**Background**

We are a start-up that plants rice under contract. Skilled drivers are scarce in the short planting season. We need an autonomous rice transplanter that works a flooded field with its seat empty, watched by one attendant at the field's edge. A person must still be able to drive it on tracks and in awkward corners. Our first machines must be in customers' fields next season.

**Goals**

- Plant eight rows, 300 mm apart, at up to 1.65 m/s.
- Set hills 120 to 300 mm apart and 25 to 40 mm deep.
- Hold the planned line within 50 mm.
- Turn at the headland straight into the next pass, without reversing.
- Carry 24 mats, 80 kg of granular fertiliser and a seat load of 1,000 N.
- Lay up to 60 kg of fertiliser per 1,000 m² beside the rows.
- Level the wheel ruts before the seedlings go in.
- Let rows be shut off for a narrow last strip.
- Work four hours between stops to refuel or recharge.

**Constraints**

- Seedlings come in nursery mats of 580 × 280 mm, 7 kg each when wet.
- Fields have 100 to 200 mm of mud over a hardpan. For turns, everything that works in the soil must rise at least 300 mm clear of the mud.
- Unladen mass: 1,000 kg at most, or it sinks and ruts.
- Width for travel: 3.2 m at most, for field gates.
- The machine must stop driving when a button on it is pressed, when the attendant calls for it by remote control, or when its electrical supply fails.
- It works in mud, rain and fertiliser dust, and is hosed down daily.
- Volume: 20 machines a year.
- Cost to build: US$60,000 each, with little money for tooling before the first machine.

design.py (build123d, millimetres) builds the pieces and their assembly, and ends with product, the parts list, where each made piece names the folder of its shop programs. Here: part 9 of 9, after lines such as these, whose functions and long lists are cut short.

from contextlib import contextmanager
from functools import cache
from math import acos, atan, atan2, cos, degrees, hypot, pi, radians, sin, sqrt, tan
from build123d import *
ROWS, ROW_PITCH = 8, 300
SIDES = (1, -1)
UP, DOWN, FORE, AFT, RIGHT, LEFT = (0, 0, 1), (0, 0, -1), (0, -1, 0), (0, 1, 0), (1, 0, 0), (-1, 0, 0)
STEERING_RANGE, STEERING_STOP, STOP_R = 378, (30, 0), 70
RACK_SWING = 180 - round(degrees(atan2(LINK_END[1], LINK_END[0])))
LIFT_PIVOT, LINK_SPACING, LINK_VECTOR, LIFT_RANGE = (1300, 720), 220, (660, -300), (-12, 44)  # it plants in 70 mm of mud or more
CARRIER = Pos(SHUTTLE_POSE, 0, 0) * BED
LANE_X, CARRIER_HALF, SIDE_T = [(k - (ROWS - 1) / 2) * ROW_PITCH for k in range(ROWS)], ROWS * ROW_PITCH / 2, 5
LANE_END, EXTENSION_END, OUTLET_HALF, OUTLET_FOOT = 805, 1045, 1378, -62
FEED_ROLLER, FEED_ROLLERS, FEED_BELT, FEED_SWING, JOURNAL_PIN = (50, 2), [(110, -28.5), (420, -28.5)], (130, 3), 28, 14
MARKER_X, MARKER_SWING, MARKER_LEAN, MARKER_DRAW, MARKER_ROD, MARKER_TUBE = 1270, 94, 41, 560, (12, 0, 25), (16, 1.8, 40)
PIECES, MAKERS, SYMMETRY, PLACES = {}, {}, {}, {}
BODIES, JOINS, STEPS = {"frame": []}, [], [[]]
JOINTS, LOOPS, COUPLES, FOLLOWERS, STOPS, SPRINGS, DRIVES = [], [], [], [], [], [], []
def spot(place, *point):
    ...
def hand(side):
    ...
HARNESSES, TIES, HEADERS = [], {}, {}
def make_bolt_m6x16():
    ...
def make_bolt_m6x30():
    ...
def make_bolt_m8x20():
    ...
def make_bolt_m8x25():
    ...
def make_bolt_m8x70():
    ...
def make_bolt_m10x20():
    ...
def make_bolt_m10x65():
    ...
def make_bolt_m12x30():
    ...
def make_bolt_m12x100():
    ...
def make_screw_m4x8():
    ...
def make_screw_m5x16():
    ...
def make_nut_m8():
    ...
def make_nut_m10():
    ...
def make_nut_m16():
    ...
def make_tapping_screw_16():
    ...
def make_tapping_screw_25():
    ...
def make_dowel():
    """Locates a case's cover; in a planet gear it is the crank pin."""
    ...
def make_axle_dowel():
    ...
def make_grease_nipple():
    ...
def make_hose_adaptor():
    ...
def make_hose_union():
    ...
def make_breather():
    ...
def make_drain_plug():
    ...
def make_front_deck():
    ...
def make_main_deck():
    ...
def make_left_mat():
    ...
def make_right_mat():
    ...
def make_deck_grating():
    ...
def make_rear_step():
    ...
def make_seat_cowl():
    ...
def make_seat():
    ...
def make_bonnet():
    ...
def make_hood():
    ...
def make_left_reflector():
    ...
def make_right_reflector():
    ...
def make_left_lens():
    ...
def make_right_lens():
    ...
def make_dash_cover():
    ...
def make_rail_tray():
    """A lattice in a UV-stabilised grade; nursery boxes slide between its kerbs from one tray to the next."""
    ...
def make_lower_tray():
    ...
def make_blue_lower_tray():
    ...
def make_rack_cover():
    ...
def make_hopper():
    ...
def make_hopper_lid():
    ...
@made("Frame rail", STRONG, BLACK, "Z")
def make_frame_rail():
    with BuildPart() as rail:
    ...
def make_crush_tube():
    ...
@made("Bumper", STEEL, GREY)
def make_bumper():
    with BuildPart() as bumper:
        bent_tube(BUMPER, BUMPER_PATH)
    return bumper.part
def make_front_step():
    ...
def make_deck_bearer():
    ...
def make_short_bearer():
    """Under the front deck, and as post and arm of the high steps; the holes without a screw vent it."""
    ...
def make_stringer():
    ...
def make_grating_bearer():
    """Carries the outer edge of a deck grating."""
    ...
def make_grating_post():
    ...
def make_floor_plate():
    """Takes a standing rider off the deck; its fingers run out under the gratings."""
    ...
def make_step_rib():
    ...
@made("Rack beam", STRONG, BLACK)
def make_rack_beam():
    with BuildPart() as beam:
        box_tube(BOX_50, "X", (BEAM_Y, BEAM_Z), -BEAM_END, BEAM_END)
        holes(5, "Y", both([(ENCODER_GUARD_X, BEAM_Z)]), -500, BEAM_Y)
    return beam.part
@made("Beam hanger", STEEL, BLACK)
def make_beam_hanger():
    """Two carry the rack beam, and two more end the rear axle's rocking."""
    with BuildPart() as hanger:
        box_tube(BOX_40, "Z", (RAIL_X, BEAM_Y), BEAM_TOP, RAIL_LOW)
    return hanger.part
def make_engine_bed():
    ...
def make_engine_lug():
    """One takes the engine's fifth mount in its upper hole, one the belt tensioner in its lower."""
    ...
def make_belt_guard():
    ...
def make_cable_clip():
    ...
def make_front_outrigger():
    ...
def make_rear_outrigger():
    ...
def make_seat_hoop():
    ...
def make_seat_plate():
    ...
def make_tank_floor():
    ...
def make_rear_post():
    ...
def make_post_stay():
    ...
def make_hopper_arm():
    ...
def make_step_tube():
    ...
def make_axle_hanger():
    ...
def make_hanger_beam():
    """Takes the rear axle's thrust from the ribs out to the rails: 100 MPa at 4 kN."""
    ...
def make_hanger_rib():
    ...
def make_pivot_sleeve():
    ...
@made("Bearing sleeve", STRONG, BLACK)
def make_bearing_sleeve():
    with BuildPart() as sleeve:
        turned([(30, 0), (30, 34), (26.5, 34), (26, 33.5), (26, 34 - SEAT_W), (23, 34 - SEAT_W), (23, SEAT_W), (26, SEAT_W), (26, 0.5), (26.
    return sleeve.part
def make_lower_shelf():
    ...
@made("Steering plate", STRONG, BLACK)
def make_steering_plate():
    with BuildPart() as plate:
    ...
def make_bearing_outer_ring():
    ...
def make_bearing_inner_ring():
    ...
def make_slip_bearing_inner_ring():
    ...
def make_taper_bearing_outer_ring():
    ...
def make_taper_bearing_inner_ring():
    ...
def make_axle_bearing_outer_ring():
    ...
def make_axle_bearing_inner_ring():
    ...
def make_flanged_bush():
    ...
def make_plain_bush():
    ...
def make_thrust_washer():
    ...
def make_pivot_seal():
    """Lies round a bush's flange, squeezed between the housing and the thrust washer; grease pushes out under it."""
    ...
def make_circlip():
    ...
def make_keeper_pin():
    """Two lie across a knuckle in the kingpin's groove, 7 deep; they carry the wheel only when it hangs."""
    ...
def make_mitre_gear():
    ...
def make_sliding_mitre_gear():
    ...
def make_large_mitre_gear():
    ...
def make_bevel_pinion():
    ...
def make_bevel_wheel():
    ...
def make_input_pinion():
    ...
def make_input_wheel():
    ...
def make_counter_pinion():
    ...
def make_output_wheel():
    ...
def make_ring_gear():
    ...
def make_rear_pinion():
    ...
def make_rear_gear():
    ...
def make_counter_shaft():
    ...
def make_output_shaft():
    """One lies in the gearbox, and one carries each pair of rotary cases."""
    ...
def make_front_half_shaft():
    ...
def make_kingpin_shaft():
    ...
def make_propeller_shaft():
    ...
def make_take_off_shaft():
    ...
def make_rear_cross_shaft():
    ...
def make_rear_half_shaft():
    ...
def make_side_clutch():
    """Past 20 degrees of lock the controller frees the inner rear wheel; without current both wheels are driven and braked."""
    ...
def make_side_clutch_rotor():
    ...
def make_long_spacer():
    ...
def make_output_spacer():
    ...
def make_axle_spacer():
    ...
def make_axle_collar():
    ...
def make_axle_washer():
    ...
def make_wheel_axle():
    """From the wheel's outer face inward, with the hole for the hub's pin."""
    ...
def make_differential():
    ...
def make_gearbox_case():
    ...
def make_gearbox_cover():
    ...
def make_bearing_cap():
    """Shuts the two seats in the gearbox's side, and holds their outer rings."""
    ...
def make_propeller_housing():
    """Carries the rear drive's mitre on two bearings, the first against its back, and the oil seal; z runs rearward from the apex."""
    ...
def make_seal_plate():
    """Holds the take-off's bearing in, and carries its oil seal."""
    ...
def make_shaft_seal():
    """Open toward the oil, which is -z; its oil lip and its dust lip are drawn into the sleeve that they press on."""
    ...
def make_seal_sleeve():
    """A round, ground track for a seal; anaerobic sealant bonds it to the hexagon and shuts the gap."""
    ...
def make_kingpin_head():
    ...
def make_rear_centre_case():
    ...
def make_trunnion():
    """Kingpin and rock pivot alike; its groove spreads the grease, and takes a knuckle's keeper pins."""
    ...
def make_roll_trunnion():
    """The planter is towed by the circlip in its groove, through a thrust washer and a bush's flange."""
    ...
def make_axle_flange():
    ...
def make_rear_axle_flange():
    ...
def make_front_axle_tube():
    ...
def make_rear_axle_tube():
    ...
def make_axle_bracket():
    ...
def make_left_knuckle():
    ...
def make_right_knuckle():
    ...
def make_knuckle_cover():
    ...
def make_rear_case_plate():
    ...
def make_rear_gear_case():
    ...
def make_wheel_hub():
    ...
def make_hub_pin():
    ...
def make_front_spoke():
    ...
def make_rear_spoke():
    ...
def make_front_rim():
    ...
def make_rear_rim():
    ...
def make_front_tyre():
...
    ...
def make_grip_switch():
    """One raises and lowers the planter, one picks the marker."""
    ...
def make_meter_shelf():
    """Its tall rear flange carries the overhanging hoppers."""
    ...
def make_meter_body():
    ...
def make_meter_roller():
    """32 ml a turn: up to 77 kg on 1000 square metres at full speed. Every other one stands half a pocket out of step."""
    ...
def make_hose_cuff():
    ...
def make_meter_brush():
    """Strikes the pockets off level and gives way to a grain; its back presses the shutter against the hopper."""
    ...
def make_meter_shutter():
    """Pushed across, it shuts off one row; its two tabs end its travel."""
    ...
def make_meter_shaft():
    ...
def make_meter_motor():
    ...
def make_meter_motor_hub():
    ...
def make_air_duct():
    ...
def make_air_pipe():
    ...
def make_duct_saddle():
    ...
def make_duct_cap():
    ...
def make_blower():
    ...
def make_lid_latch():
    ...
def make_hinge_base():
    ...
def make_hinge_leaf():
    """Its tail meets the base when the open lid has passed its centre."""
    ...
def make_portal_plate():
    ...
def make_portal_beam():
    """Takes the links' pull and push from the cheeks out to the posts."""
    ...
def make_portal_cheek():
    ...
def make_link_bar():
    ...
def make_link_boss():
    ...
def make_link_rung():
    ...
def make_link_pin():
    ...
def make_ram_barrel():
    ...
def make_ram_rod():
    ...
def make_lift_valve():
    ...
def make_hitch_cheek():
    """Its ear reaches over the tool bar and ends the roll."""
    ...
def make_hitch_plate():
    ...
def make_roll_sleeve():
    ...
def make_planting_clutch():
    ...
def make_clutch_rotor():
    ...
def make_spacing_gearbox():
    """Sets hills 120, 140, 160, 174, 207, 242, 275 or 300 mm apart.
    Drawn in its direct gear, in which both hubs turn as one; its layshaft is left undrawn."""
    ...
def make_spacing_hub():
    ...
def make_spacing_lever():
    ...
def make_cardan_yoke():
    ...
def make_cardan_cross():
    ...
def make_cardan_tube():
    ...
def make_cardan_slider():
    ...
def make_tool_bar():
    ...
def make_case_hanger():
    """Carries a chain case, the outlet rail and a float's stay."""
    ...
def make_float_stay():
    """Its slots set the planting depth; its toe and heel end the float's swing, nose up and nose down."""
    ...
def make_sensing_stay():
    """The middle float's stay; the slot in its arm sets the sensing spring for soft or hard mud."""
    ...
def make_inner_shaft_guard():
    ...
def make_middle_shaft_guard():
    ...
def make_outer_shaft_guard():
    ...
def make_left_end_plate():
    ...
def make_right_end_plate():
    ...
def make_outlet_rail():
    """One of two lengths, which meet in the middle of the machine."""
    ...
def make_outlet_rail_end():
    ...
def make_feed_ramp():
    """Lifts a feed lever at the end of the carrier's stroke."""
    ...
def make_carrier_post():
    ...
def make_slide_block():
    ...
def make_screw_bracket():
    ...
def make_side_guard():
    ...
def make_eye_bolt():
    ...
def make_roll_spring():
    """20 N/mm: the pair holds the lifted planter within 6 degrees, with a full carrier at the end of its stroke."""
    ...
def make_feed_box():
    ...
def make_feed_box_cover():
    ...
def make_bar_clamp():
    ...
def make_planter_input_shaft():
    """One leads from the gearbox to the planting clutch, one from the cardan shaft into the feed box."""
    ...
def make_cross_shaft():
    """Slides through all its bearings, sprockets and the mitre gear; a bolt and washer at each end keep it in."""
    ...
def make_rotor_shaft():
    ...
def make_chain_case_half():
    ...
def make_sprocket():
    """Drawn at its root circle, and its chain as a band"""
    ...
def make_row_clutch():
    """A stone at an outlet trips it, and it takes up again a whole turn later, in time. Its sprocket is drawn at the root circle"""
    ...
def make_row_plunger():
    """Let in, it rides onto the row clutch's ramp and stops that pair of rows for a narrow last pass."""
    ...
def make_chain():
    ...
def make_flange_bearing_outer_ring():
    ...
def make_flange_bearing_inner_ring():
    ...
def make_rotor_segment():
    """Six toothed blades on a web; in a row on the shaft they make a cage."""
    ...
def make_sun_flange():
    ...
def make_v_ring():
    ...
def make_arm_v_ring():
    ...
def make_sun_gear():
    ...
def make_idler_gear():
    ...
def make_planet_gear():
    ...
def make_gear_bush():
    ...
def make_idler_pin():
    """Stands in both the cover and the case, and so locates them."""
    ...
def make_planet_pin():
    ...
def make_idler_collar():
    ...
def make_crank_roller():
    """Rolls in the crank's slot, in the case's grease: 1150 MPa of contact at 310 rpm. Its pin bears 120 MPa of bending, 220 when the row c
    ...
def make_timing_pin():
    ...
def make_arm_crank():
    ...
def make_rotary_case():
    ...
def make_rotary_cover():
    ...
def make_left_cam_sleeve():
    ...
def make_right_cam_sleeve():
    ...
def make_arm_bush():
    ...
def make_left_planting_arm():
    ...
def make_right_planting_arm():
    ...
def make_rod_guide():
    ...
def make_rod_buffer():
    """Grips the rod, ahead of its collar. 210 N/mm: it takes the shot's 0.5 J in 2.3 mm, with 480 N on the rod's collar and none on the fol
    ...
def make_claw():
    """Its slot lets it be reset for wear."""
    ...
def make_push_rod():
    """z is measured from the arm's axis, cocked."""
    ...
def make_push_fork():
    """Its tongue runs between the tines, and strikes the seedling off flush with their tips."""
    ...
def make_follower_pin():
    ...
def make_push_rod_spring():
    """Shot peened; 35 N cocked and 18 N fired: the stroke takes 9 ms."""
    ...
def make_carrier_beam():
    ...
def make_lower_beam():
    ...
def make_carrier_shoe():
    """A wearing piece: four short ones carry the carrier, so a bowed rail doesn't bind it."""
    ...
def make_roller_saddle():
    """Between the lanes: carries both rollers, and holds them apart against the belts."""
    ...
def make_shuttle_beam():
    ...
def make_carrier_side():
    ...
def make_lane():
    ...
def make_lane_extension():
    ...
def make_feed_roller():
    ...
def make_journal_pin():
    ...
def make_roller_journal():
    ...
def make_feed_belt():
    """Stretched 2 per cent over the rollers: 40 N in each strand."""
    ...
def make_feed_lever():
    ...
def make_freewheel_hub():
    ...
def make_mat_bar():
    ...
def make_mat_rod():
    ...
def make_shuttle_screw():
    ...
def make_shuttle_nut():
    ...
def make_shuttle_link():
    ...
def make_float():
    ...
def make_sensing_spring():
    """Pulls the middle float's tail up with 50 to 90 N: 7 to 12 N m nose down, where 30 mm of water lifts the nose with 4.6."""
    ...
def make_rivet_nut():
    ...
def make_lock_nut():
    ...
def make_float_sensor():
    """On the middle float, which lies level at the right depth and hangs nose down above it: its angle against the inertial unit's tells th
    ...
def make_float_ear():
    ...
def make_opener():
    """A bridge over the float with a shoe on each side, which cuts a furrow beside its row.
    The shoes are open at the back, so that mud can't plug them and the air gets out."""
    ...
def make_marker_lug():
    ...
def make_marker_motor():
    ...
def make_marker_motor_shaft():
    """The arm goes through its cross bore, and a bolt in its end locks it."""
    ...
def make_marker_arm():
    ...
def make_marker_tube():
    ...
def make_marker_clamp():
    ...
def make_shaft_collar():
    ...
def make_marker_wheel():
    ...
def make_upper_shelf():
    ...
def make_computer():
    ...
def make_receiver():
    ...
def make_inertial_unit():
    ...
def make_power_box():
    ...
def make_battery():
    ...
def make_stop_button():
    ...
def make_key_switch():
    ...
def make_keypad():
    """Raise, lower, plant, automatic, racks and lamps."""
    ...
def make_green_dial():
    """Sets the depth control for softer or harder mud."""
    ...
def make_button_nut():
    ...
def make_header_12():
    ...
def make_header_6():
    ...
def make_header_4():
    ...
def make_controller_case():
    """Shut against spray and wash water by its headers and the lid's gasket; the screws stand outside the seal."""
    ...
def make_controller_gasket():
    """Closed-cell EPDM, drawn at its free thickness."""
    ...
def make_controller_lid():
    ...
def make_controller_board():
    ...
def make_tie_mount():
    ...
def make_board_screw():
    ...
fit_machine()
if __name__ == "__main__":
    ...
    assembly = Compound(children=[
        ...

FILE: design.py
        *[at * make_engine_bed() for at in PLACES["Engine bed"]],  # Engine bed
        *[at * make_lower_shelf() for at in PLACES["Lower shelf"]],  # Lower shelf
        *[at * make_axle_hanger() for at in PLACES["Axle hanger"]],  # Axle hanger
        *[at * make_pivot_sleeve() for at in PLACES["Pivot sleeve"]],  # Pivot sleeve
        *[at * make_hanger_beam() for at in PLACES["Hanger beam"]],  # Hanger beam
        *[at * make_hanger_rib() for at in PLACES["Hanger rib"]],  # Hanger rib
        *[at * make_steering_stop() for at in PLACES["Steering stop"]],  # Steering stop
        *[at * make_upper_shelf() for at in PLACES["Upper shelf"]],  # Upper shelf
        *[at * make_deck_bearer() for at in PLACES["Deck bearer"]],  # Deck bearer
        *[at * make_tank_floor() for at in PLACES["Tank floor"]],  # Tank floor
        *[at * make_engine_lug() for at in PLACES["Engine lug"]],  # Engine lug
        *[at * make_front_step() for at in PLACES["Front step"]],  # Front step
        *[at * make_guard_lug() for at in PLACES["Guard lug"]],  # Guard lug
        *[at * make_short_bearer() for at in PLACES["Short bearer"]],  # Short bearer
        *[at * make_stringer() for at in PLACES["Stringer"]],  # Stringer
        *[at * make_step_rib() for at in PLACES["Step rib"]],  # Step rib
        *[at * make_rear_post() for at in PLACES["Rear post"]],  # Rear post
        *[at * make_crush_tube() for at in PLACES["Crush tube"]],  # Crush tube
        *[at * make_post_stay() for at in PLACES["Post stay"]],  # Post stay
        *[at * make_hopper_arm() for at in PLACES["Hopper arm"]],  # Hopper arm
        *[at * make_seat_hoop() for at in PLACES["Seat hoop"]],  # Seat hoop
        *[at * make_front_outrigger() for at in PLACES["Front outrigger"]],  # Front outrigger
        *[at * make_rear_outrigger() for at in PLACES["Rear outrigger"]],  # Rear outrigger
        *[at * make_side_rail() for at in PLACES["Side rail"]],  # Side rail
        *[at * make_grating_post() for at in PLACES["Grating post"]],  # Grating post
        *[at * make_grating_bearer() for at in PLACES["Grating bearer"]],  # Grating bearer
        *[at * make_rack_post() for at in PLACES["Rack post"]],  # Rack post
        *[at * make_rack_head() for at in PLACES["Rack head"]],  # Rack head
        *[at * make_rack_upright() for at in PLACES["Rack upright"]],  # Rack upright
        *[at * make_rack_motor_plate() for at in PLACES["Rack motor plate"]],  # Rack motor plate
        *[at * make_rack_spacer() for at in PLACES["Rack spacer"]],  # Rack spacer
        *[at * make_left_basket() for at in PLACES["Left basket"]],  # Left basket
        *[at * make_basket_rung() for at in PLACES["Basket rung"]],  # Basket rung
        *[at * make_right_basket() for at in PLACES["Right basket"]],  # Right basket
        *[at * make_battery_box() for at in PLACES["Battery box"]],  # Battery box
        *[at * make_battery_cover() for at in PLACES["Battery cover"]],  # Battery cover
        *[at * make_battery_tray() for at in PLACES["Battery tray"]],  # Battery tray
        *[at * make_sight_lug() for at in PLACES["Sight lug"]],  # Sight lug
        *[at * make_seat_plate() for at in PLACES["Seat plate"]],  # Seat plate
        *[at * make_step_tube() for at in PLACES["Step tube"]],  # Step tube
        *[at * make_plain_bush() for at in PLACES["Plain bush"]],  # Plain bush
        *[at * make_flanged_bush() for at in PLACES["Flanged bush"]],  # Flanged bush
        *[at * make_pivot_seal() for at in PLACES["Pivot seal"]],  # Pivot seal
        *[at * make_grease_nipple() for at in PLACES["Grease nipple"]],  # Grease nipple
        *[at * make_tie_mount() for at in PLACES["Tie mount"]],  # Tie mount
        *[at * make_taper_bearing_outer_ring() for at in PLACES["Taper bearing outer ring"]],  # Taper bearing outer ring
        *[at * make_taper_bearing_inner_ring() for at in PLACES["Taper bearing inner ring"]],  # Taper bearing inner ring
        *[at * make_booster() for at in PLACES["Booster"]],  # Booster
        *[at * make_booster_rotor() for at in PLACES["Booster rotor"]],  # Booster rotor
        *[at * make_bolt_m8x20() for at in PLACES["Bolt M8x20"]],  # Bolt M8x20
        *[at * make_sector_shaft() for at in PLACES["Sector shaft"]],  # Sector shaft
        *[at * make_steering_sector() for at in PLACES["Steering sector"]],  # Steering sector
        *[at * make_pitman_ear() for at in PLACES["Pitman ear"]],  # Pitman ear
        *[at * make_sector_spacer() for at in PLACES["Sector spacer"]],  # Sector spacer
        *[at * make_bolt_m10x20() for at in PLACES["Bolt M10x20"]],  # Bolt M10x20
        *[at * make_steering_pinion() for at in PLACES["Steering pinion"]],  # Steering pinion
        *[at * make_steering_encoder() for at in PLACES["Steering encoder"]],  # Steering encoder
        *[at * make_encoder_rotor() for at in PLACES["Encoder rotor"]],  # Encoder rotor
        *[at * make_encoder_guard() for at in PLACES["Encoder guard"]],  # Encoder guard
        *[at * make_gearbox_case() for at in PLACES["Gearbox case"]],  # Gearbox case
        *[at * make_bearing_outer_ring() for at in PLACES["Bearing outer ring"]],  # Bearing outer ring
        *[at * make_bearing_inner_ring() for at in PLACES["Bearing inner ring"]],  # Bearing inner ring
        *[at * make_differential() for at in PLACES["Differential"]],  # Differential
        *[at * make_ring_gear() for at in PLACES["Ring gear"]],  # Ring gear
        *[at * make_output_shaft() for at in PLACES["Output shaft"]],  # Output shaft
        *[at * make_output_wheel() for at in PLACES["Output wheel"]],  # Output wheel
        *[at * make_long_spacer() for at in PLACES["Long spacer"]],  # Long spacer
        *[at * make_counter_shaft() for at in PLACES["Counter shaft"]],  # Counter shaft
        *[at * make_counter_pinion() for at in PLACES["Counter pinion"]],  # Counter pinion
        *[at * make_large_mitre_gear() for at in PLACES["Large mitre gear"]],  # Large mitre gear
        *[at * make_mitre_gear() for at in PLACES["Mitre gear"]],  # Mitre gear
        *[at * make_output_spacer() for at in PLACES["Output spacer"]],  # Output spacer
        *[at * make_input_wheel() for at in PLACES["Input wheel"]],  # Input wheel
        *[at * make_dowel() for at in PLACES["Dowel"]],  # Dowel
        *[at * make_hose_adaptor() for at in PLACES["Hose adaptor"]],  # Hose adaptor
        *[at * make_hose_union() for at in PLACES["Hose union"]],  # Hose union
        *[at * make_breather() for at in PLACES["Breather"]],  # Breather
        *[at * make_gearbox_cover() for at in PLACES["Gearbox cover"]],  # Gearbox cover
        *[at * make_bolt_m6x30() for at in PLACES["Bolt M6x30"]],  # Bolt M6x30
        *[at * make_hst() for at in PLACES["HST"]],  # HST
        *[at * make_hst_motor_shaft() for at in PLACES["HST motor shaft"]],  # HST motor shaft
        *[at * make_hst_pump_shaft() for at in PLACES["HST pump shaft"]],  # HST pump shaft
        *[at * make_hst_spindle() for at in PLACES["HST spindle"]],  # HST spindle
        *[at * make_input_pinion() for at in PLACES["Input pinion"]],  # Input pinion
        *[at * make_front_axle_tube() for at in PLACES["Front axle tube"]],  # Front axle tube
        *[at * make_axle_bracket() for at in PLACES["Axle bracket"]],  # Axle bracket
        *[at * make_axle_flange() for at in PLACES["Axle flange"]],  # Axle flange
        *[at * make_front_half_shaft() for at in PLACES["Front half shaft"]],  # Front half shaft
        *[at * make_kingpin_head() for at in PLACES["Kingpin head"]],  # Kingpin head
        *[at * make_trunnion() for at in PLACES["Trunnion"]],  # Trunnion
        *[at * make_kingpin_shaft() for at in PLACES["Kingpin shaft"]],  # Kingpin shaft
        *[at * make_thrust_washer() for at in PLACES["Thrust washer"]],  # Thrust washer
        *[at * make_bevel_pinion() for at in PLACES["Bevel pinion"]],  # Bevel pinion
        *[at * make_left_knuckle() for at in PLACES["Left knuckle"]],  # Left knuckle
        *[at * make_ball_socket() for at in PLACES["Ball socket"]],  # Ball socket
        *[at * make_ball_stud() for at in PLACES["Ball stud"]],  # Ball stud
        *[at * make_keeper_pin() for at in PLACES["Keeper pin"]],  # Keeper pin
        *[at * make_knuckle_cover() for at in PLACES["Knuckle cover"]],  # Knuckle cover
        *[at * make_axle_bearing_outer_ring() for at in PLACES["Axle bearing outer ring"]],  # Axle bearing outer ring
        *[at * make_axle_bearing_inner_ring() for at in PLACES["Axle bearing inner ring"]],  # Axle bearing inner ring
        *[at * make_wheel_axle() for at in PLACES["Wheel axle"]],  # Wheel axle
        *[at * make_bevel_wheel() for at in PLACES["Bevel wheel"]],  # Bevel wheel
        *[at * make_wheel_hub() for at in PLACES["Wheel hub"]],  # Wheel hub
        *[at * make_front_spoke() for at in PLACES["Front spoke"]],  # Front spoke
        *[at * make_front_rim() for at in PLACES["Front rim"]],  # Front rim
        *[at * make_front_tyre() for at in PLACES["Front tyre"]],  # Front tyre
        *[at * make_hub_pin() for at in PLACES["Hub pin"]],  # Hub pin
        *[at * make_axle_washer() for at in PLACES["Axle washer"]],  # Axle washer
        *[at * make_right_knuckle() for at in PLACES["Right knuckle"]],  # Right knuckle
        *[at * make_brake() for at in PLACES["Brake"]],  # Brake
        *[at * make_brake_hub() for at in PLACES["Brake hub"]],  # Brake hub
        *[at * make_brake_shaft() for at in PLACES["Brake shaft"]],  # Brake shaft
        *[at * make_bolt_m8x25() for at in PLACES["Bolt M8x25"]],  # Bolt M8x25
        *[at * make_tie_rod() for at in PLACES["Tie rod"]],  # Tie rod
        *[at * make_nut_m16() for at in PLACES["Nut M16"]],  # Nut M16
        *[at * make_bolt_m10x65() for at in PLACES["Bolt M10x65"]],  # Bolt M10x65
        *[at * make_nut_m10() for at in PLACES["Nut M10"]],  # Nut M10
        *[at * make_rear_centre_case() for at in PLACES["Rear centre case"]],  # Rear centre case
        *[at * make_propeller_shaft() for at in PLACES["Propeller shaft"]],  # Propeller shaft
        *[at * make_rear_cross_shaft() for at in PLACES["Rear cross shaft"]],  # Rear cross shaft
        *[at * make_side_clutch_rotor() for at in PLACES["Side clutch rotor"]],  # Side clutch rotor
        *[at * make_side_clutch() for at in PLACES["Side clutch"]],  # Side clutch
        *[at * make_rear_half_shaft() for at in PLACES["Rear half shaft"]],  # Rear half shaft
        *[at * make_rear_axle_tube() for at in PLACES["Rear axle tube"]],  # Rear axle tube
        *[at * make_rear_case_plate() for at in PLACES["Rear case plate"]],  # Rear case plate
        *[at * make_rear_pinion() for at in PLACES["Rear pinion"]],  # Rear pinion
        *[at * make_axle_collar() for at in PLACES["Axle collar"]],  # Axle collar
        *[at * make_rear_gear() for at in PLACES["Rear gear"]],  # Rear gear
        *[at * make_axle_spacer() for at in PLACES["Axle spacer"]],  # Axle spacer
        *[at * make_rear_gear_case() for at in PLACES["Rear gear case"]],  # Rear gear case
        *[at * make_rear_spoke() for at in PLACES["Rear spoke"]],  # Rear spoke
        *[at * make_rear_rim() for at in PLACES["Rear rim"]],  # Rear rim
        *[at * make_rear_tyre() for at in PLACES["Rear tyre"]],  # Rear tyre
        *[at * make_clutch_rotor() for at in PLACES["Clutch rotor"]],  # Clutch rotor
        *[at * make_planting_clutch() for at in PLACES["Planting clutch"]],  # Planting clutch
        *[at * make_portal_plate() for at in PLACES["Portal plate"]],  # Portal plate
        *[at * make_portal_beam() for at in PLACES["Portal beam"]],  # Portal beam
        *[at * make_portal_cheek() for at in PLACES["Portal cheek"]],  # Portal cheek
        *[at * make_take_off_shaft() for at in PLACES["Take-off shaft"]],  # Take-off shaft
        *[at * make_cardan_cross() for at in PLACES["Cardan cross"]],  # Cardan cross
        *[at * make_cardan_tube() for at in PLACES["Cardan tube"]],  # Cardan tube
        *[at * make_cardan_slider() for at in PLACES["Cardan slider"]],  # Cardan slider
        *[at * make_cardan_yoke() for at in PLACES["Cardan yoke"]],  # Cardan yoke
        *[at * make_engine_mount() for at in PLACES["Engine mount"]],  # Engine mount
        *[at * make_engine() for at in PLACES["Engine"]],  # Engine
        *[at * make_flywheel() for at in PLACES["Flywheel"]],  # Flywheel
        *[at * make_radiator() for at in PLACES["Radiator"]],  # Radiator
        *[at * make_front_radiator() for at in PLACES["Front radiator"]],  # Front radiator
        *[at * make_tailpipe() for at in PLACES["Tailpipe"]],  # Tailpipe
        *[at * make_belt_idler() for at in PLACES["Belt idler"]],  # Belt idler
        *[at * make_tensioner() for at in PLACES["Tensioner"]],  # Tensioner
        *[at * make_drive_belt() for at in PLACES["Drive belt"]],  # Drive belt
        *[at * make_oil_filter() for at in PLACES["Oil filter"]],  # Oil filter
        *[at * make_bolt_m6x16() for at in PLACES["Bolt M6x16"]],  # Bolt M6x16
        *[at * make_actuator() for at in PLACES["Actuator"]],  # Actuator
        *[at * make_actuator_rod() for at in PLACES["Actuator rod"]],  # Actuator rod
        *[at * make_hst_lever() for at in PLACES["HST lever"]],  # HST lever
        *[at * make_pedal_arm() for at in PLACES["Pedal arm"]],  # Pedal arm
        *[at * make_fuel_tank() for at in PLACES["Fuel tank"]],  # Fuel tank
        *[at * make_filler_cap() for at in PLACES["Filler cap"]],  # Filler cap
        *[at * make_tank_strap() for at in PLACES["Tank strap"]],  # Tank strap
        *[at * make_link_rung() for at in PLACES["Link rung"]],  # Link rung
        *[at * make_link_bar() for at in PLACES["Link bar"]],  # Link bar
        *[at * make_link_boss() for at in PLACES["Link boss"]],  # Link boss
        *[at * make_ram_barrel() for at in PLACES["Ram barrel"]],  # Ram barrel
        *[at * make_ram_rod() for at in PLACES["Ram rod"]],  # Ram rod
        *[at * make_lift_valve() for at in PLACES["Lift valve"]],  # Lift valve
        *[at * make_link_pin() for at in PLACES["Link pin"]],  # Link pin
        *[at * make_computer() for at in PLACES["Computer"]],  # Computer
        *[at * make_receiver() for at in PLACES["Receiver"]],  # Receiver
        *[at * make_inertial_unit() for at in PLACES["Inertial unit"]],  # Inertial unit
        *[at * make_power_box() for at in PLACES["Power box"]],  # Power box
        *[at * make_controller_case() for at in PLACES["Controller case"]],  # Controller case
        *[at * make_controller_board() for at in PLACES["Controller board"]],  # Controller board
        *[at * make_header_12() for at in PLACES["Header 12"]],  # Header 12
        *[at * make_header_6() for at in PLACES["Header 6"]],  # Header 6
        *[at * make_header_4() for at in PLACES["Header 4"]],  # Header 4
        *[at * make_board_screw() for at in PLACES["Board screw"]],  # Board screw
        *[at * make_controller_lid() for at in PLACES["Controller lid"]],  # Controller lid
        *[at * make_controller_gasket() for at in PLACES["Controller gasket"]],  # Controller gasket
        *[at * make_tapping_screw_16() for at in PLACES["Tapping screw 16"]],  # Tapping screw 16
        *[at * make_battery() for at in PLACES["Battery"]],  # Battery
        *[at * make_battery_strap() for at in PLACES["Battery strap"]],  # Battery strap
        *[at * make_floor_plate() for at in PLACES["Floor plate"]],  # Floor plate
        *[at * make_front_deck() for at in PLACES["Front deck"]],  # Front deck
        *[at * make_main_deck() for at in PLACES["Main deck"]],  # Main deck
        *[at * make_lower_column() for at in PLACES["Lower column"]],  # Lower column
        *[at * make_column_flange() for at in PLACES["Column flange"]],  # Column flange

        *[at * make_servo_gear_box() for at in PLACES["Servo gear box"]],  # Servo gear box
        *[at * make_steering_servo() for at in PLACES["Steering servo"]],  # Steering servo
        *[at * make_servo_shaft() for at in PLACES["Servo shaft"]],  # Servo shaft
        *[at * make_steering_shaft() for at in PLACES["Steering shaft"]],  # Steering shaft
        *[at * make_column_gear() for at in PLACES["Column gear"]],  # Column gear
        *[at * make_servo_gear() for at in PLACES["Servo gear"]],  # Servo gear
        *[at * make_servo_box_lid() for at in PLACES["Servo box lid"]],  # Servo box lid
        *[at * make_upper_column() for at in PLACES["Upper column"]],  # Upper column
        *[at * make_left_mat() for at in PLACES["Left mat"]],  # Left mat
        *[at * make_right_mat() for at in PLACES["Right mat"]],  # Right mat
        *[at * make_pedal_pad() for at in PLACES["Pedal pad"]],  # Pedal pad
        *[at * make_seat_cowl() for at in PLACES["Seat cowl"]],  # Seat cowl
        *[at * make_seat_bracket() for at in PLACES["Seat bracket"]],  # Seat bracket
        *[at * make_rear_step() for at in PLACES["Rear step"]],  # Rear step
        *[at * make_seat() for at in PLACES["Seat"]],  # Seat
        *[at * make_tapping_screw_25() for at in PLACES["Tapping screw 25"]],  # Tapping screw 25
        *[at * make_lever_base() for at in PLACES["Lever base"]],  # Lever base
        *[at * make_lever_drum() for at in PLACES["Lever drum"]],  # Lever drum
        *[at * make_dash_cover() for at in PLACES["Dash cover"]],  # Dash cover
        *[at * make_stop_button() for at in PLACES["Stop button"]],  # Stop button
        *[at * make_button_nut() for at in PLACES["Button nut"]],  # Button nut
        *[at * make_keypad() for at in PLACES["Keypad"]],  # Keypad
        *[at * make_green_dial() for at in PLACES["Green dial"]],  # Green dial
        *[at * make_key_switch() for at in PLACES["Key switch"]],  # Key switch
        *[at * make_speed_lever() for at in PLACES["Speed lever"]],  # Speed lever
        *[at * make_lever_grip() for at in PLACES["Lever grip"]],  # Lever grip
        *[at * make_grip_switch() for at in PLACES["Grip switch"]],  # Grip switch
        *[at * make_monitor_pod() for at in PLACES["Monitor pod"]],  # Monitor pod
        *[at * make_monitor() for at in PLACES["Monitor"]],  # Monitor
        *[at * make_column_bush() for at in PLACES["Column bush"]],  # Column bush
        *[at * make_steering_wheel() for at in PLACES["Steering wheel"]],  # Steering wheel
        *[at * make_bonnet_buffer() for at in PLACES["Bonnet buffer"]],  # Bonnet buffer
        *[at * make_bonnet() for at in PLACES["Bonnet"]],  # Bonnet
        *[at * make_left_lens() for at in PLACES["Left lens"]],  # Left lens
        *[at * make_left_reflector() for at in PLACES["Left reflector"]],  # Left reflector
        *[at * make_right_lens() for at in PLACES["Right lens"]],  # Right lens
        *[at * make_right_reflector() for at in PLACES["Right reflector"]],  # Right reflector
        *[at * make_hood() for at in PLACES["Hood"]],  # Hood
        *[at * make_tool_bar() for at in PLACES["Tool bar"]],  # Tool bar
        *[at * make_case_hanger() for at in PLACES["Case hanger"]],  # Case hanger
        *[at * make_outlet_rail() for at in PLACES["Outlet rail"]],  # Outlet rail
        *[at * make_outlet_rail_end() for at in PLACES["Outlet rail end"]],  # Outlet rail end
        *[at * make_left_end_plate() for at in PLACES["Left end plate"]],  # Left end plate
        *[at * make_inner_shaft_guard() for at in PLACES["Inner shaft guard"]],  # Inner shaft guard
        *[at * make_middle_shaft_guard() for at in PLACES["Middle shaft guard"]],  # Middle shaft guard
        *[at * make_outer_shaft_guard() for at in PLACES["Outer shaft guard"]],  # Outer shaft guard
        *[at * make_side_guard() for at in PLACES["Side guard"]],  # Side guard
        *[at * make_marker_lug() for at in PLACES["Marker lug"]],  # Marker lug
        *[at * make_marker_motor() for at in PLACES["Marker motor"]],  # Marker motor
        *[at * make_marker_motor_shaft() for at in PLACES["Marker motor shaft"]],  # Marker motor shaft
        *[at * make_carrier_post() for at in PLACES["Carrier post"]],  # Carrier post
        *[at * make_slide_block() for at in PLACES["Slide block"]],  # Slide block
        *[at * make_right_end_plate() for at in PLACES["Right end plate"]],  # Right end plate
        *[at * make_screw_bracket() for at in PLACES["Screw bracket"]],  # Screw bracket
        *[at * make_feed_box() for at in PLACES["Feed box"]],  # Feed box
        *[at * make_roll_trunnion() for at in PLACES["Roll trunnion"]],  # Roll trunnion
        *[at * make_planter_input_shaft() for at in PLACES["Planter input shaft"]],  # Planter input shaft
        *[at * make_sliding_mitre_gear() for at in PLACES["Sliding mitre gear"]],  # Sliding mitre gear
        *[at * make_feed_box_cover() for at in PLACES["Feed box cover"]],  # Feed box cover
        *[at * make_slip_bearing_inner_ring() for at in PLACES["Slip bearing inner ring"]],  # Slip bearing inner ring
        *[at * make_bar_clamp() for at in PLACES["Bar clamp"]],  # Bar clamp
        *[at * make_bolt_m8x70() for at in PLACES["Bolt M8x70"]],  # Bolt M8x70
        *[at * make_chain_case_half() for at in PLACES["Chain case half"]],  # Chain case half
        *[at * make_sprocket() for at in PLACES["Sprocket"]],  # Sprocket
        *[at * make_chain() for at in PLACES["Chain"]],  # Chain
        *[at * make_rotary_cover() for at in PLACES["Rotary cover"]],  # Rotary cover
        *[at * make_idler_pin() for at in PLACES["Idler pin"]],  # Idler pin
        *[at * make_planet_pin() for at in PLACES["Planet pin"]],  # Planet pin
        *[at * make_sun_gear() for at in PLACES["Sun gear"]],  # Sun gear
        *[at * make_v_ring() for at in PLACES["V-ring"]],  # V-ring
        *[at * make_sun_flange() for at in PLACES["Sun flange"]],  # Sun flange
        *[at * make_idler_gear() for at in PLACES["Idler gear"]],  # Idler gear
        *[at * make_gear_bush() for at in PLACES["Gear bush"]],  # Gear bush
        *[at * make_planet_gear() for at in PLACES["Planet gear"]],  # Planet gear
        *[at * make_idler_collar() for at in PLACES["Idler collar"]],  # Idler collar
        *[at * make_rotary_case() for at in PLACES["Rotary case"]],  # Rotary case
        *[at * make_left_cam_sleeve() for at in PLACES["Left cam sleeve"]],  # Left cam sleeve
        *[at * make_arm_bush() for at in PLACES["Arm bush"]],  # Arm bush
        *[at * make_arm_v_ring() for at in PLACES["Arm V-ring"]],  # Arm V-ring
        *[at * make_arm_crank() for at in PLACES["Arm crank"]],  # Arm crank
        *[at * make_screw_m5x16() for at in PLACES["Screw M5x16"]],  # Screw M5x16
        *[at * make_left_planting_arm() for at in PLACES["Left planting arm"]],  # Left planting arm
        *[at * make_push_rod_spring() for at in PLACES["Push rod spring"]],  # Push rod spring
        *[at * make_push_rod() for at in PLACES["Push rod"]],  # Push rod
        *[at * make_rod_buffer() for at in PLACES["Rod buffer"]],  # Rod buffer
        *[at * make_rod_guide() for at in PLACES["Rod guide"]],  # Rod guide
        *[at * make_follower_pin() for at in PLACES["Follower pin"]],  # Follower pin
        *[at * make_push_fork() for at in PLACES["Push fork"]],  # Push fork
        *[at * make_claw() for at in PLACES["Claw"]],  # Claw
        *[at * make_screw_m4x8() for at in PLACES["Screw M4x8"]],  # Screw M4x8
        *[at * make_right_cam_sleeve() for at in PLACES["Right cam sleeve"]],  # Right cam sleeve
        *[at * make_right_planting_arm() for at in PLACES["Right planting arm"]],  # Right planting arm
        *[at * make_flange_bearing_outer_ring() for at in PLACES["Flange bearing outer ring"]],  # Flange bearing outer ring
        *[at * make_flange_bearing_inner_ring() for at in PLACES["Flange bearing inner ring"]],  # Flange bearing inner ring
        *[at * make_shuttle_nut() for at in PLACES["Shuttle nut"]],  # Shuttle nut
        *[at * make_shuttle_screw() for at in PLACES["Shuttle screw"]],  # Shuttle screw
        *[at * make_cross_shaft() for at in PLACES["Cross shaft"]],  # Cross shaft
        *[at * make_rotor_segment() for at in PLACES["Rotor segment"]],  # Rotor segment
        *[at * make_rotor_shaft() for at in PLACES["Rotor shaft"]],  # Rotor shaft
        *[at * make_hitch_plate() for at in PLACES["Hitch plate"]],  # Hitch plate
        *[at * make_roll_sleeve() for at in PLACES["Roll sleeve"]],  # Roll sleeve
        *[at * make_hitch_cheek() for at in PLACES["Hitch cheek"]],  # Hitch cheek
        *[at * make_circlip() for at in PLACES["Circlip"]],  # Circlip
        *[at * make_eye_bolt() for at in PLACES["Eye bolt"]],  # Eye bolt
        *[at * make_nut_m8() for at in PLACES["Nut M8"]],  # Nut M8
        *[at * make_roll_spring() for at in PLACES["Roll spring"]],  # Roll spring
        *[at * make_pivot_hub() for at in PLACES["Pivot hub"]],  # Pivot hub
        *[at * make_marker_arm() for at in PLACES["Marker arm"]],  # Marker arm
        *[at * make_disc_spring() for at in PLACES["Disc spring"]],  # Disc spring
        *[at * make_marker_tube() for at in PLACES["Marker tube"]],  # Marker tube
        *[at * make_marker_clamp() for at in PLACES["Marker clamp"]],  # Marker clamp
        *[at * make_shaft_collar() for at in PLACES["Shaft collar"]],  # Shaft collar
        *[at * make_marker_wheel() for at in PLACES["Marker wheel"]],  # Marker wheel
        *[at * make_float_stay() for at in PLACES["Float stay"]],  # Float stay
        *[at * make_float() for at in PLACES["Float"]],  # Float
        *[at * make_opener() for at in PLACES["Opener"]],  # Opener
        *[at * make_rivet_nut() for at in PLACES["Rivet nut"]],  # Rivet nut
        *[at * make_float_ear() for at in PLACES["Float ear"]],  # Float ear
        *[at * make_shoulder_screw() for at in PLACES["Shoulder screw"]],  # Shoulder screw
        *[at * make_lock_nut() for at in PLACES["Lock nut"]],  # Lock nut
        *[at * make_float_sensor() for at in PLACES["Float sensor"]],  # Float sensor
        *[at * make_carrier_side() for at in PLACES["Carrier side"]],  # Carrier side
        *[at * make_lower_beam() for at in PLACES["Lower beam"]],  # Lower beam
        *[at * make_shuttle_beam() for at in PLACES["Shuttle beam"]],  # Shuttle beam
        *[at * make_carrier_beam() for at in PLACES["Carrier beam"]],  # Carrier beam
        *[at * make_carrier_shoe() for at in PLACES["Carrier shoe"]],  # Carrier shoe
        *[at * make_roller_saddle() for at in PLACES["Roller saddle"]],  # Roller saddle
        *[at * make_feed_roller() for at in PLACES["Feed roller"]],  # Feed roller
        *[at * make_roller_journal() for at in PLACES["Roller journal"]],  # Roller journal
        *[at * make_journal_pin() for at in PLACES["Journal pin"]],  # Journal pin
        *[at * make_feed_belt() for at in PLACES["Feed belt"]],  # Feed belt
        *[at * make_lane() for at in PLACES["Lane"]],  # Lane
        *[at * make_lane_extension() for at in PLACES["Lane extension"]],  # Lane extension
        *[at * make_mat_bar() for at in PLACES["Mat bar"]],  # Mat bar
        *[at * make_mat_rod() for at in PLACES["Mat rod"]],  # Mat rod
        *[at * make_shuttle_link() for at in PLACES["Shuttle link"]],  # Shuttle link
        *[at * make_feed_lever() for at in PLACES["Feed lever"]],  # Feed lever
        *[at * make_freewheel_hub() for at in PLACES["Freewheel hub"]],  # Freewheel hub
        *[at * make_feed_ramp() for at in PLACES["Feed ramp"]],  # Feed ramp
        *[at * make_meter_shelf() for at in PLACES["Meter shelf"]],  # Meter shelf
        *[at * make_meter_body() for at in PLACES["Meter body"]],  # Meter body
        *[at * make_hose_cuff() for at in PLACES["Hose cuff"]],  # Hose cuff
        *[at * make_meter_roller() for at in PLACES["Meter roller"]],  # Meter roller
        *[at * make_air_pipe() for at in PLACES["Air pipe"]],  # Air pipe
        *[at * make_meter_motor() for at in PLACES["Meter motor"]],  # Meter motor
        *[at * make_meter_motor_hub() for at in PLACES["Meter motor hub"]],  # Meter motor hub
        *[at * make_meter_shaft() for at in PLACES["Meter shaft"]],  # Meter shaft
        *[at * make_air_duct() for at in PLACES["Air duct"]],  # Air duct
        *[at * make_duct_cap() for at in PLACES["Duct cap"]],  # Duct cap
        *[at * make_blower() for at in PLACES["Blower"]],  # Blower
        *[at * make_duct_saddle() for at in PLACES["Duct saddle"]],  # Duct saddle
        *[at * make_hopper() for at in PLACES["Hopper"]],  # Hopper
        *[at * make_hopper_lid() for at in PLACES["Hopper lid"]],  # Hopper lid
        *[at * make_hinge_leaf() for at in PLACES["Hinge leaf"]],  # Hinge leaf
        *[at * make_hinge_base() for at in PLACES["Hinge base"]],  # Hinge base
        *[at * make_lid_latch() for at in PLACES["Lid latch"]],  # Lid latch
        *[at * make_front_guard() for at in PLACES["Front guard"]],  # Front guard
        *[at * make_guard_crossbar() for at in PLACES["Guard crossbar"]],  # Guard crossbar
        *[at * make_antenna_stalk() for at in PLACES["Antenna stalk"]],  # Antenna stalk
        *[at * make_antenna_plate() for at in PLACES["Antenna plate"]],  # Antenna plate
        *[at * make_antenna() for at in PLACES["Antenna"]],  # Antenna
        *[at * make_sight_rod() for at in PLACES["Sight rod"]],  # Sight rod
        *[at * make_sight_tip() for at in PLACES["Sight tip"]],  # Sight tip
        *[at * make_side_grating() for at in PLACES["Side grating"]],  # Side grating
        *[at * make_high_grating() for at in PLACES["High grating"]],  # High grating
        *[at * make_deck_grating() for at in PLACES["Deck grating"]],  # Deck grating
        *[at * make_guide_arm() for at in PLACES["Guide arm"]],  # Guide arm
        *[at * make_guide_rod() for at in PLACES["Guide rod"]],  # Guide rod
        *[at * make_rack_motor() for at in PLACES["Rack motor"]],  # Rack motor
        *[at * make_rack_motor_shaft() for at in PLACES["Rack motor shaft"]],  # Rack motor shaft
        *[at * make_long_rack_link() for at in PLACES["Long rack link"]],  # Long rack link
        *[at * make_middle_rail() for at in PLACES["Middle rail"]],  # Middle rail
        *[at * make_tray_arm() for at in PLACES["Tray arm"]],  # Tray arm
        *[at * make_rail_tray() for at in PLACES["Rail tray"]],  # Rail tray
        *[at * make_moving_rail() for at in PLACES["Moving rail"]],  # Moving rail
        *[at * make_short_rack_link() for at in PLACES["Short rack link"]],  # Short rack link
        *[at * make_lower_tray() for at in PLACES["Lower tray"]],  # Lower tray
        *[at * make_rack_cover() for at in PLACES["Rack cover"]],  # Rack cover
        *[at * make_radio_link() for at in PLACES["Radio link"]],  # Radio link
        *[at * make_blue_lower_tray() for at in PLACES["Blue lower tray"]],  # Blue lower tray
        *[at * make_bolt_m12x30() for at in PLACES["Bolt M12x30"]],  # Bolt M12x30
        *[at * make_bolt_m12x100() for at in PLACES["Bolt M12x100"]],  # Bolt M12x100
        *[at * make_axle_dowel() for at in PLACES["Axle dowel"]],  # Axle dowel
        *[at * make_drain_plug() for at in PLACES["Drain plug"]],  # Drain plug
        *[at * make_belt_guard() for at in PLACES["Belt guard"]],  # Belt guard
        *[at * make_cable_clip() for at in PLACES["Cable clip"]],  # Cable clip
        *[at * make_bearing_cap() for at in PLACES["Bearing cap"]],  # Bearing cap
        *[at * make_propeller_housing() for at in PLACES["Propeller housing"]],  # Propeller housing
        *[at * make_seal_plate() for at in PLACES["Seal plate"]],  # Seal plate
        *[at * make_seal_sleeve() for at in PLACES["Seal sleeve"]],  # Seal sleeve
        *[at * make_rear_axle_flange() for at in PLACES["Rear axle flange"]],  # Rear axle flange
        *[at * make_pinion_bush() for at in PLACES["Pinion bush"]],  # Pinion bush
        *[at * make_pinion_bracket() for at in PLACES["Pinion bracket"]],  # Pinion bracket
        *[at * make_meter_brush() for at in PLACES["Meter brush"]],  # Meter brush
        *[at * make_meter_shutter() for at in PLACES["Meter shutter"]],  # Meter shutter
        *[at * make_sensing_stay() for at in PLACES["Sensing stay"]],  # Sensing stay
        *[at * make_row_clutch() for at in PLACES["Row clutch"]],  # Row clutch
        *[at * make_row_plunger() for at in PLACES["Row plunger"]],  # Row plunger
        *[at * make_crank_roller() for at in PLACES["Crank roller"]],  # Crank roller
        *[at * make_timing_pin() for at in PLACES["Timing pin"]],  # Timing pin
        *[at * make_sensing_spring() for at in PLACES["Sensing spring"]],  # Sensing spring
        *[at * make_bonnet_stay() for at in PLACES["Bonnet stay"]],  # Bonnet stay
        *[at * make_shaft_seal() for at in PLACES["Shaft seal"]],  # Shaft seal
        *[at * make_spacing_gearbox() for at in PLACES["Spacing gearbox"]],  # Spacing gearbox
        *[at * make_spacing_hub() for at in PLACES["Spacing hub"]],  # Spacing hub
        *[at * make_spacing_lever() for at in PLACES["Spacing lever"]],  # Spacing lever
    ])
    product = {
        "name": "Driverless eight-row rice transplanter",
        "yearly": 20,

        "pieces": PIECES,
        "bodies": BODIES,
        "joins": JOINS,
        "joints": JOINTS,
        "stops": STOPS,
        "loops": LOOPS,
        "couples": COUPLES,
        "followers": FOLLOWERS,
        "springs": SPRINGS,
        "drives": DRIVES,
        "tools": [{"on": "Lane-4", "at": list(spot(CARRIER, LANE_X[3], LANE_END / 2, 0)), "payload_kg": 112}],  # sixteen wet mats of 7 kg
        "rolls": {"along": FORE, "wheels": [[f"{hand(s)} {end.lower()} wheel", f"{end} tyre-{k}"] for end in ("Front", "Rear") for k, s in enumerate(SIDES, 1)], "driven_by": "left rear wheel"},
        "carries": [{"on": ["Seat-1"], "newtons": 1000}, {"on": ["Hopper-1", "Hopper-2"], "newtons": 800}, {"on": [f"Rail tray-{k}" for k in range(1, 7)], "newtons": 420},
                    {"on": [f"Lane-{k + 1}" for k in range(ROWS)], "newtons": 1100}, {"on": ["Lower tray-1", "Blue lower tray-1"], "newtons": 140}],
        # Supply: 12 V from the 45 Ah battery and the 40 A alternator, by the starter's studs to the power box.
        #   KEY_FEED, fuse 5 A: the key switch on the dash, which works the ignition relay and the starter's.
        #   +12V, fuse 10 A, on with the key: controller logic, brake actuator, computer, receiver, inertial unit, encoder, stop button, remote-stop receiver.
        #   RUN, four fuses of 10 A, and SERVO, fuse 40 A: both behind the stop relay, which the stop button and the remote stop's contact, in series, hold in.
        #   In the controller, a resettable fuse of 7 A guards each feed that leaves RUN, and one of 3 A the bus's feed from +12V.
        # HST cut-off valve: held by RUN through the brake's switch. The pedal, the stop button or a lost supply lets the HST spring to neutral.
        # Steering servo: its own drive, on the CAN bus with the encoder, computer, receiver and inertial unit.
        # Marker motors, which have their own drives and run one at a time, and float sensor: on the computer's second CAN port, which also feeds them.
        # Speed and brake actuators and rack motors: VNH5019 bridges (30 A peak), by the main loom; their potentiometers go to the ADCs.
        # Monitor: across +12V, the stop loop and the engine alarm. Front radiator's fan: on the engine's thermostat relay (both by the main loom).
        # Speed lever, brake switch, engine alarm, and the one resistor ladder of keypad, dial and grip switches: inputs; the governor takes 0 to 5 V (all by the main loom).
        # Lift valve, planting clutch, fuel solenoid, lamps (main loom), blower, meter motor (fertiliser harness) and side clutches (their harness): low-side switches.
        "harnesses": HARNESSES,
        # Each case has its dowel holes reamed with its cover or flange, and the two stay a pair.
        "tolerances": {"together": [["Rotary case", "Rotary cover"], ["Gearbox case", "Gearbox cover"], ["Pinion bracket", "Steering plate"],
                                    ["Rear gear case", "Rear case plate"], ["Left knuckle", "Knuckle cover"], ["Right knuckle", "Knuckle cover"],
                                    ["Rear axle flange", "Rear case plate"]]},
        "order": STEPS[0],
        "show": [
            {"move": {"front shafts": 1080, "meters": 540, "mat feed": FEED_SWING, "speed actuator": 35, "engine": 3600}, "seconds": 3, "steady": True},
            {"move": {"lift": LIFT_RANGE[1], "steering": STEERING_RANGE, "speed actuator": 0}, "seconds": 1.5},
            {"move": {"left rack": RACK_SWING, "right rack": RACK_SWING, "brake actuator": -30, "planter roll": 4, "steering": 0, "left marker": MARKER_SWING}, "seconds": 1.5}],
        "spec": {"grams": 870000},
    }
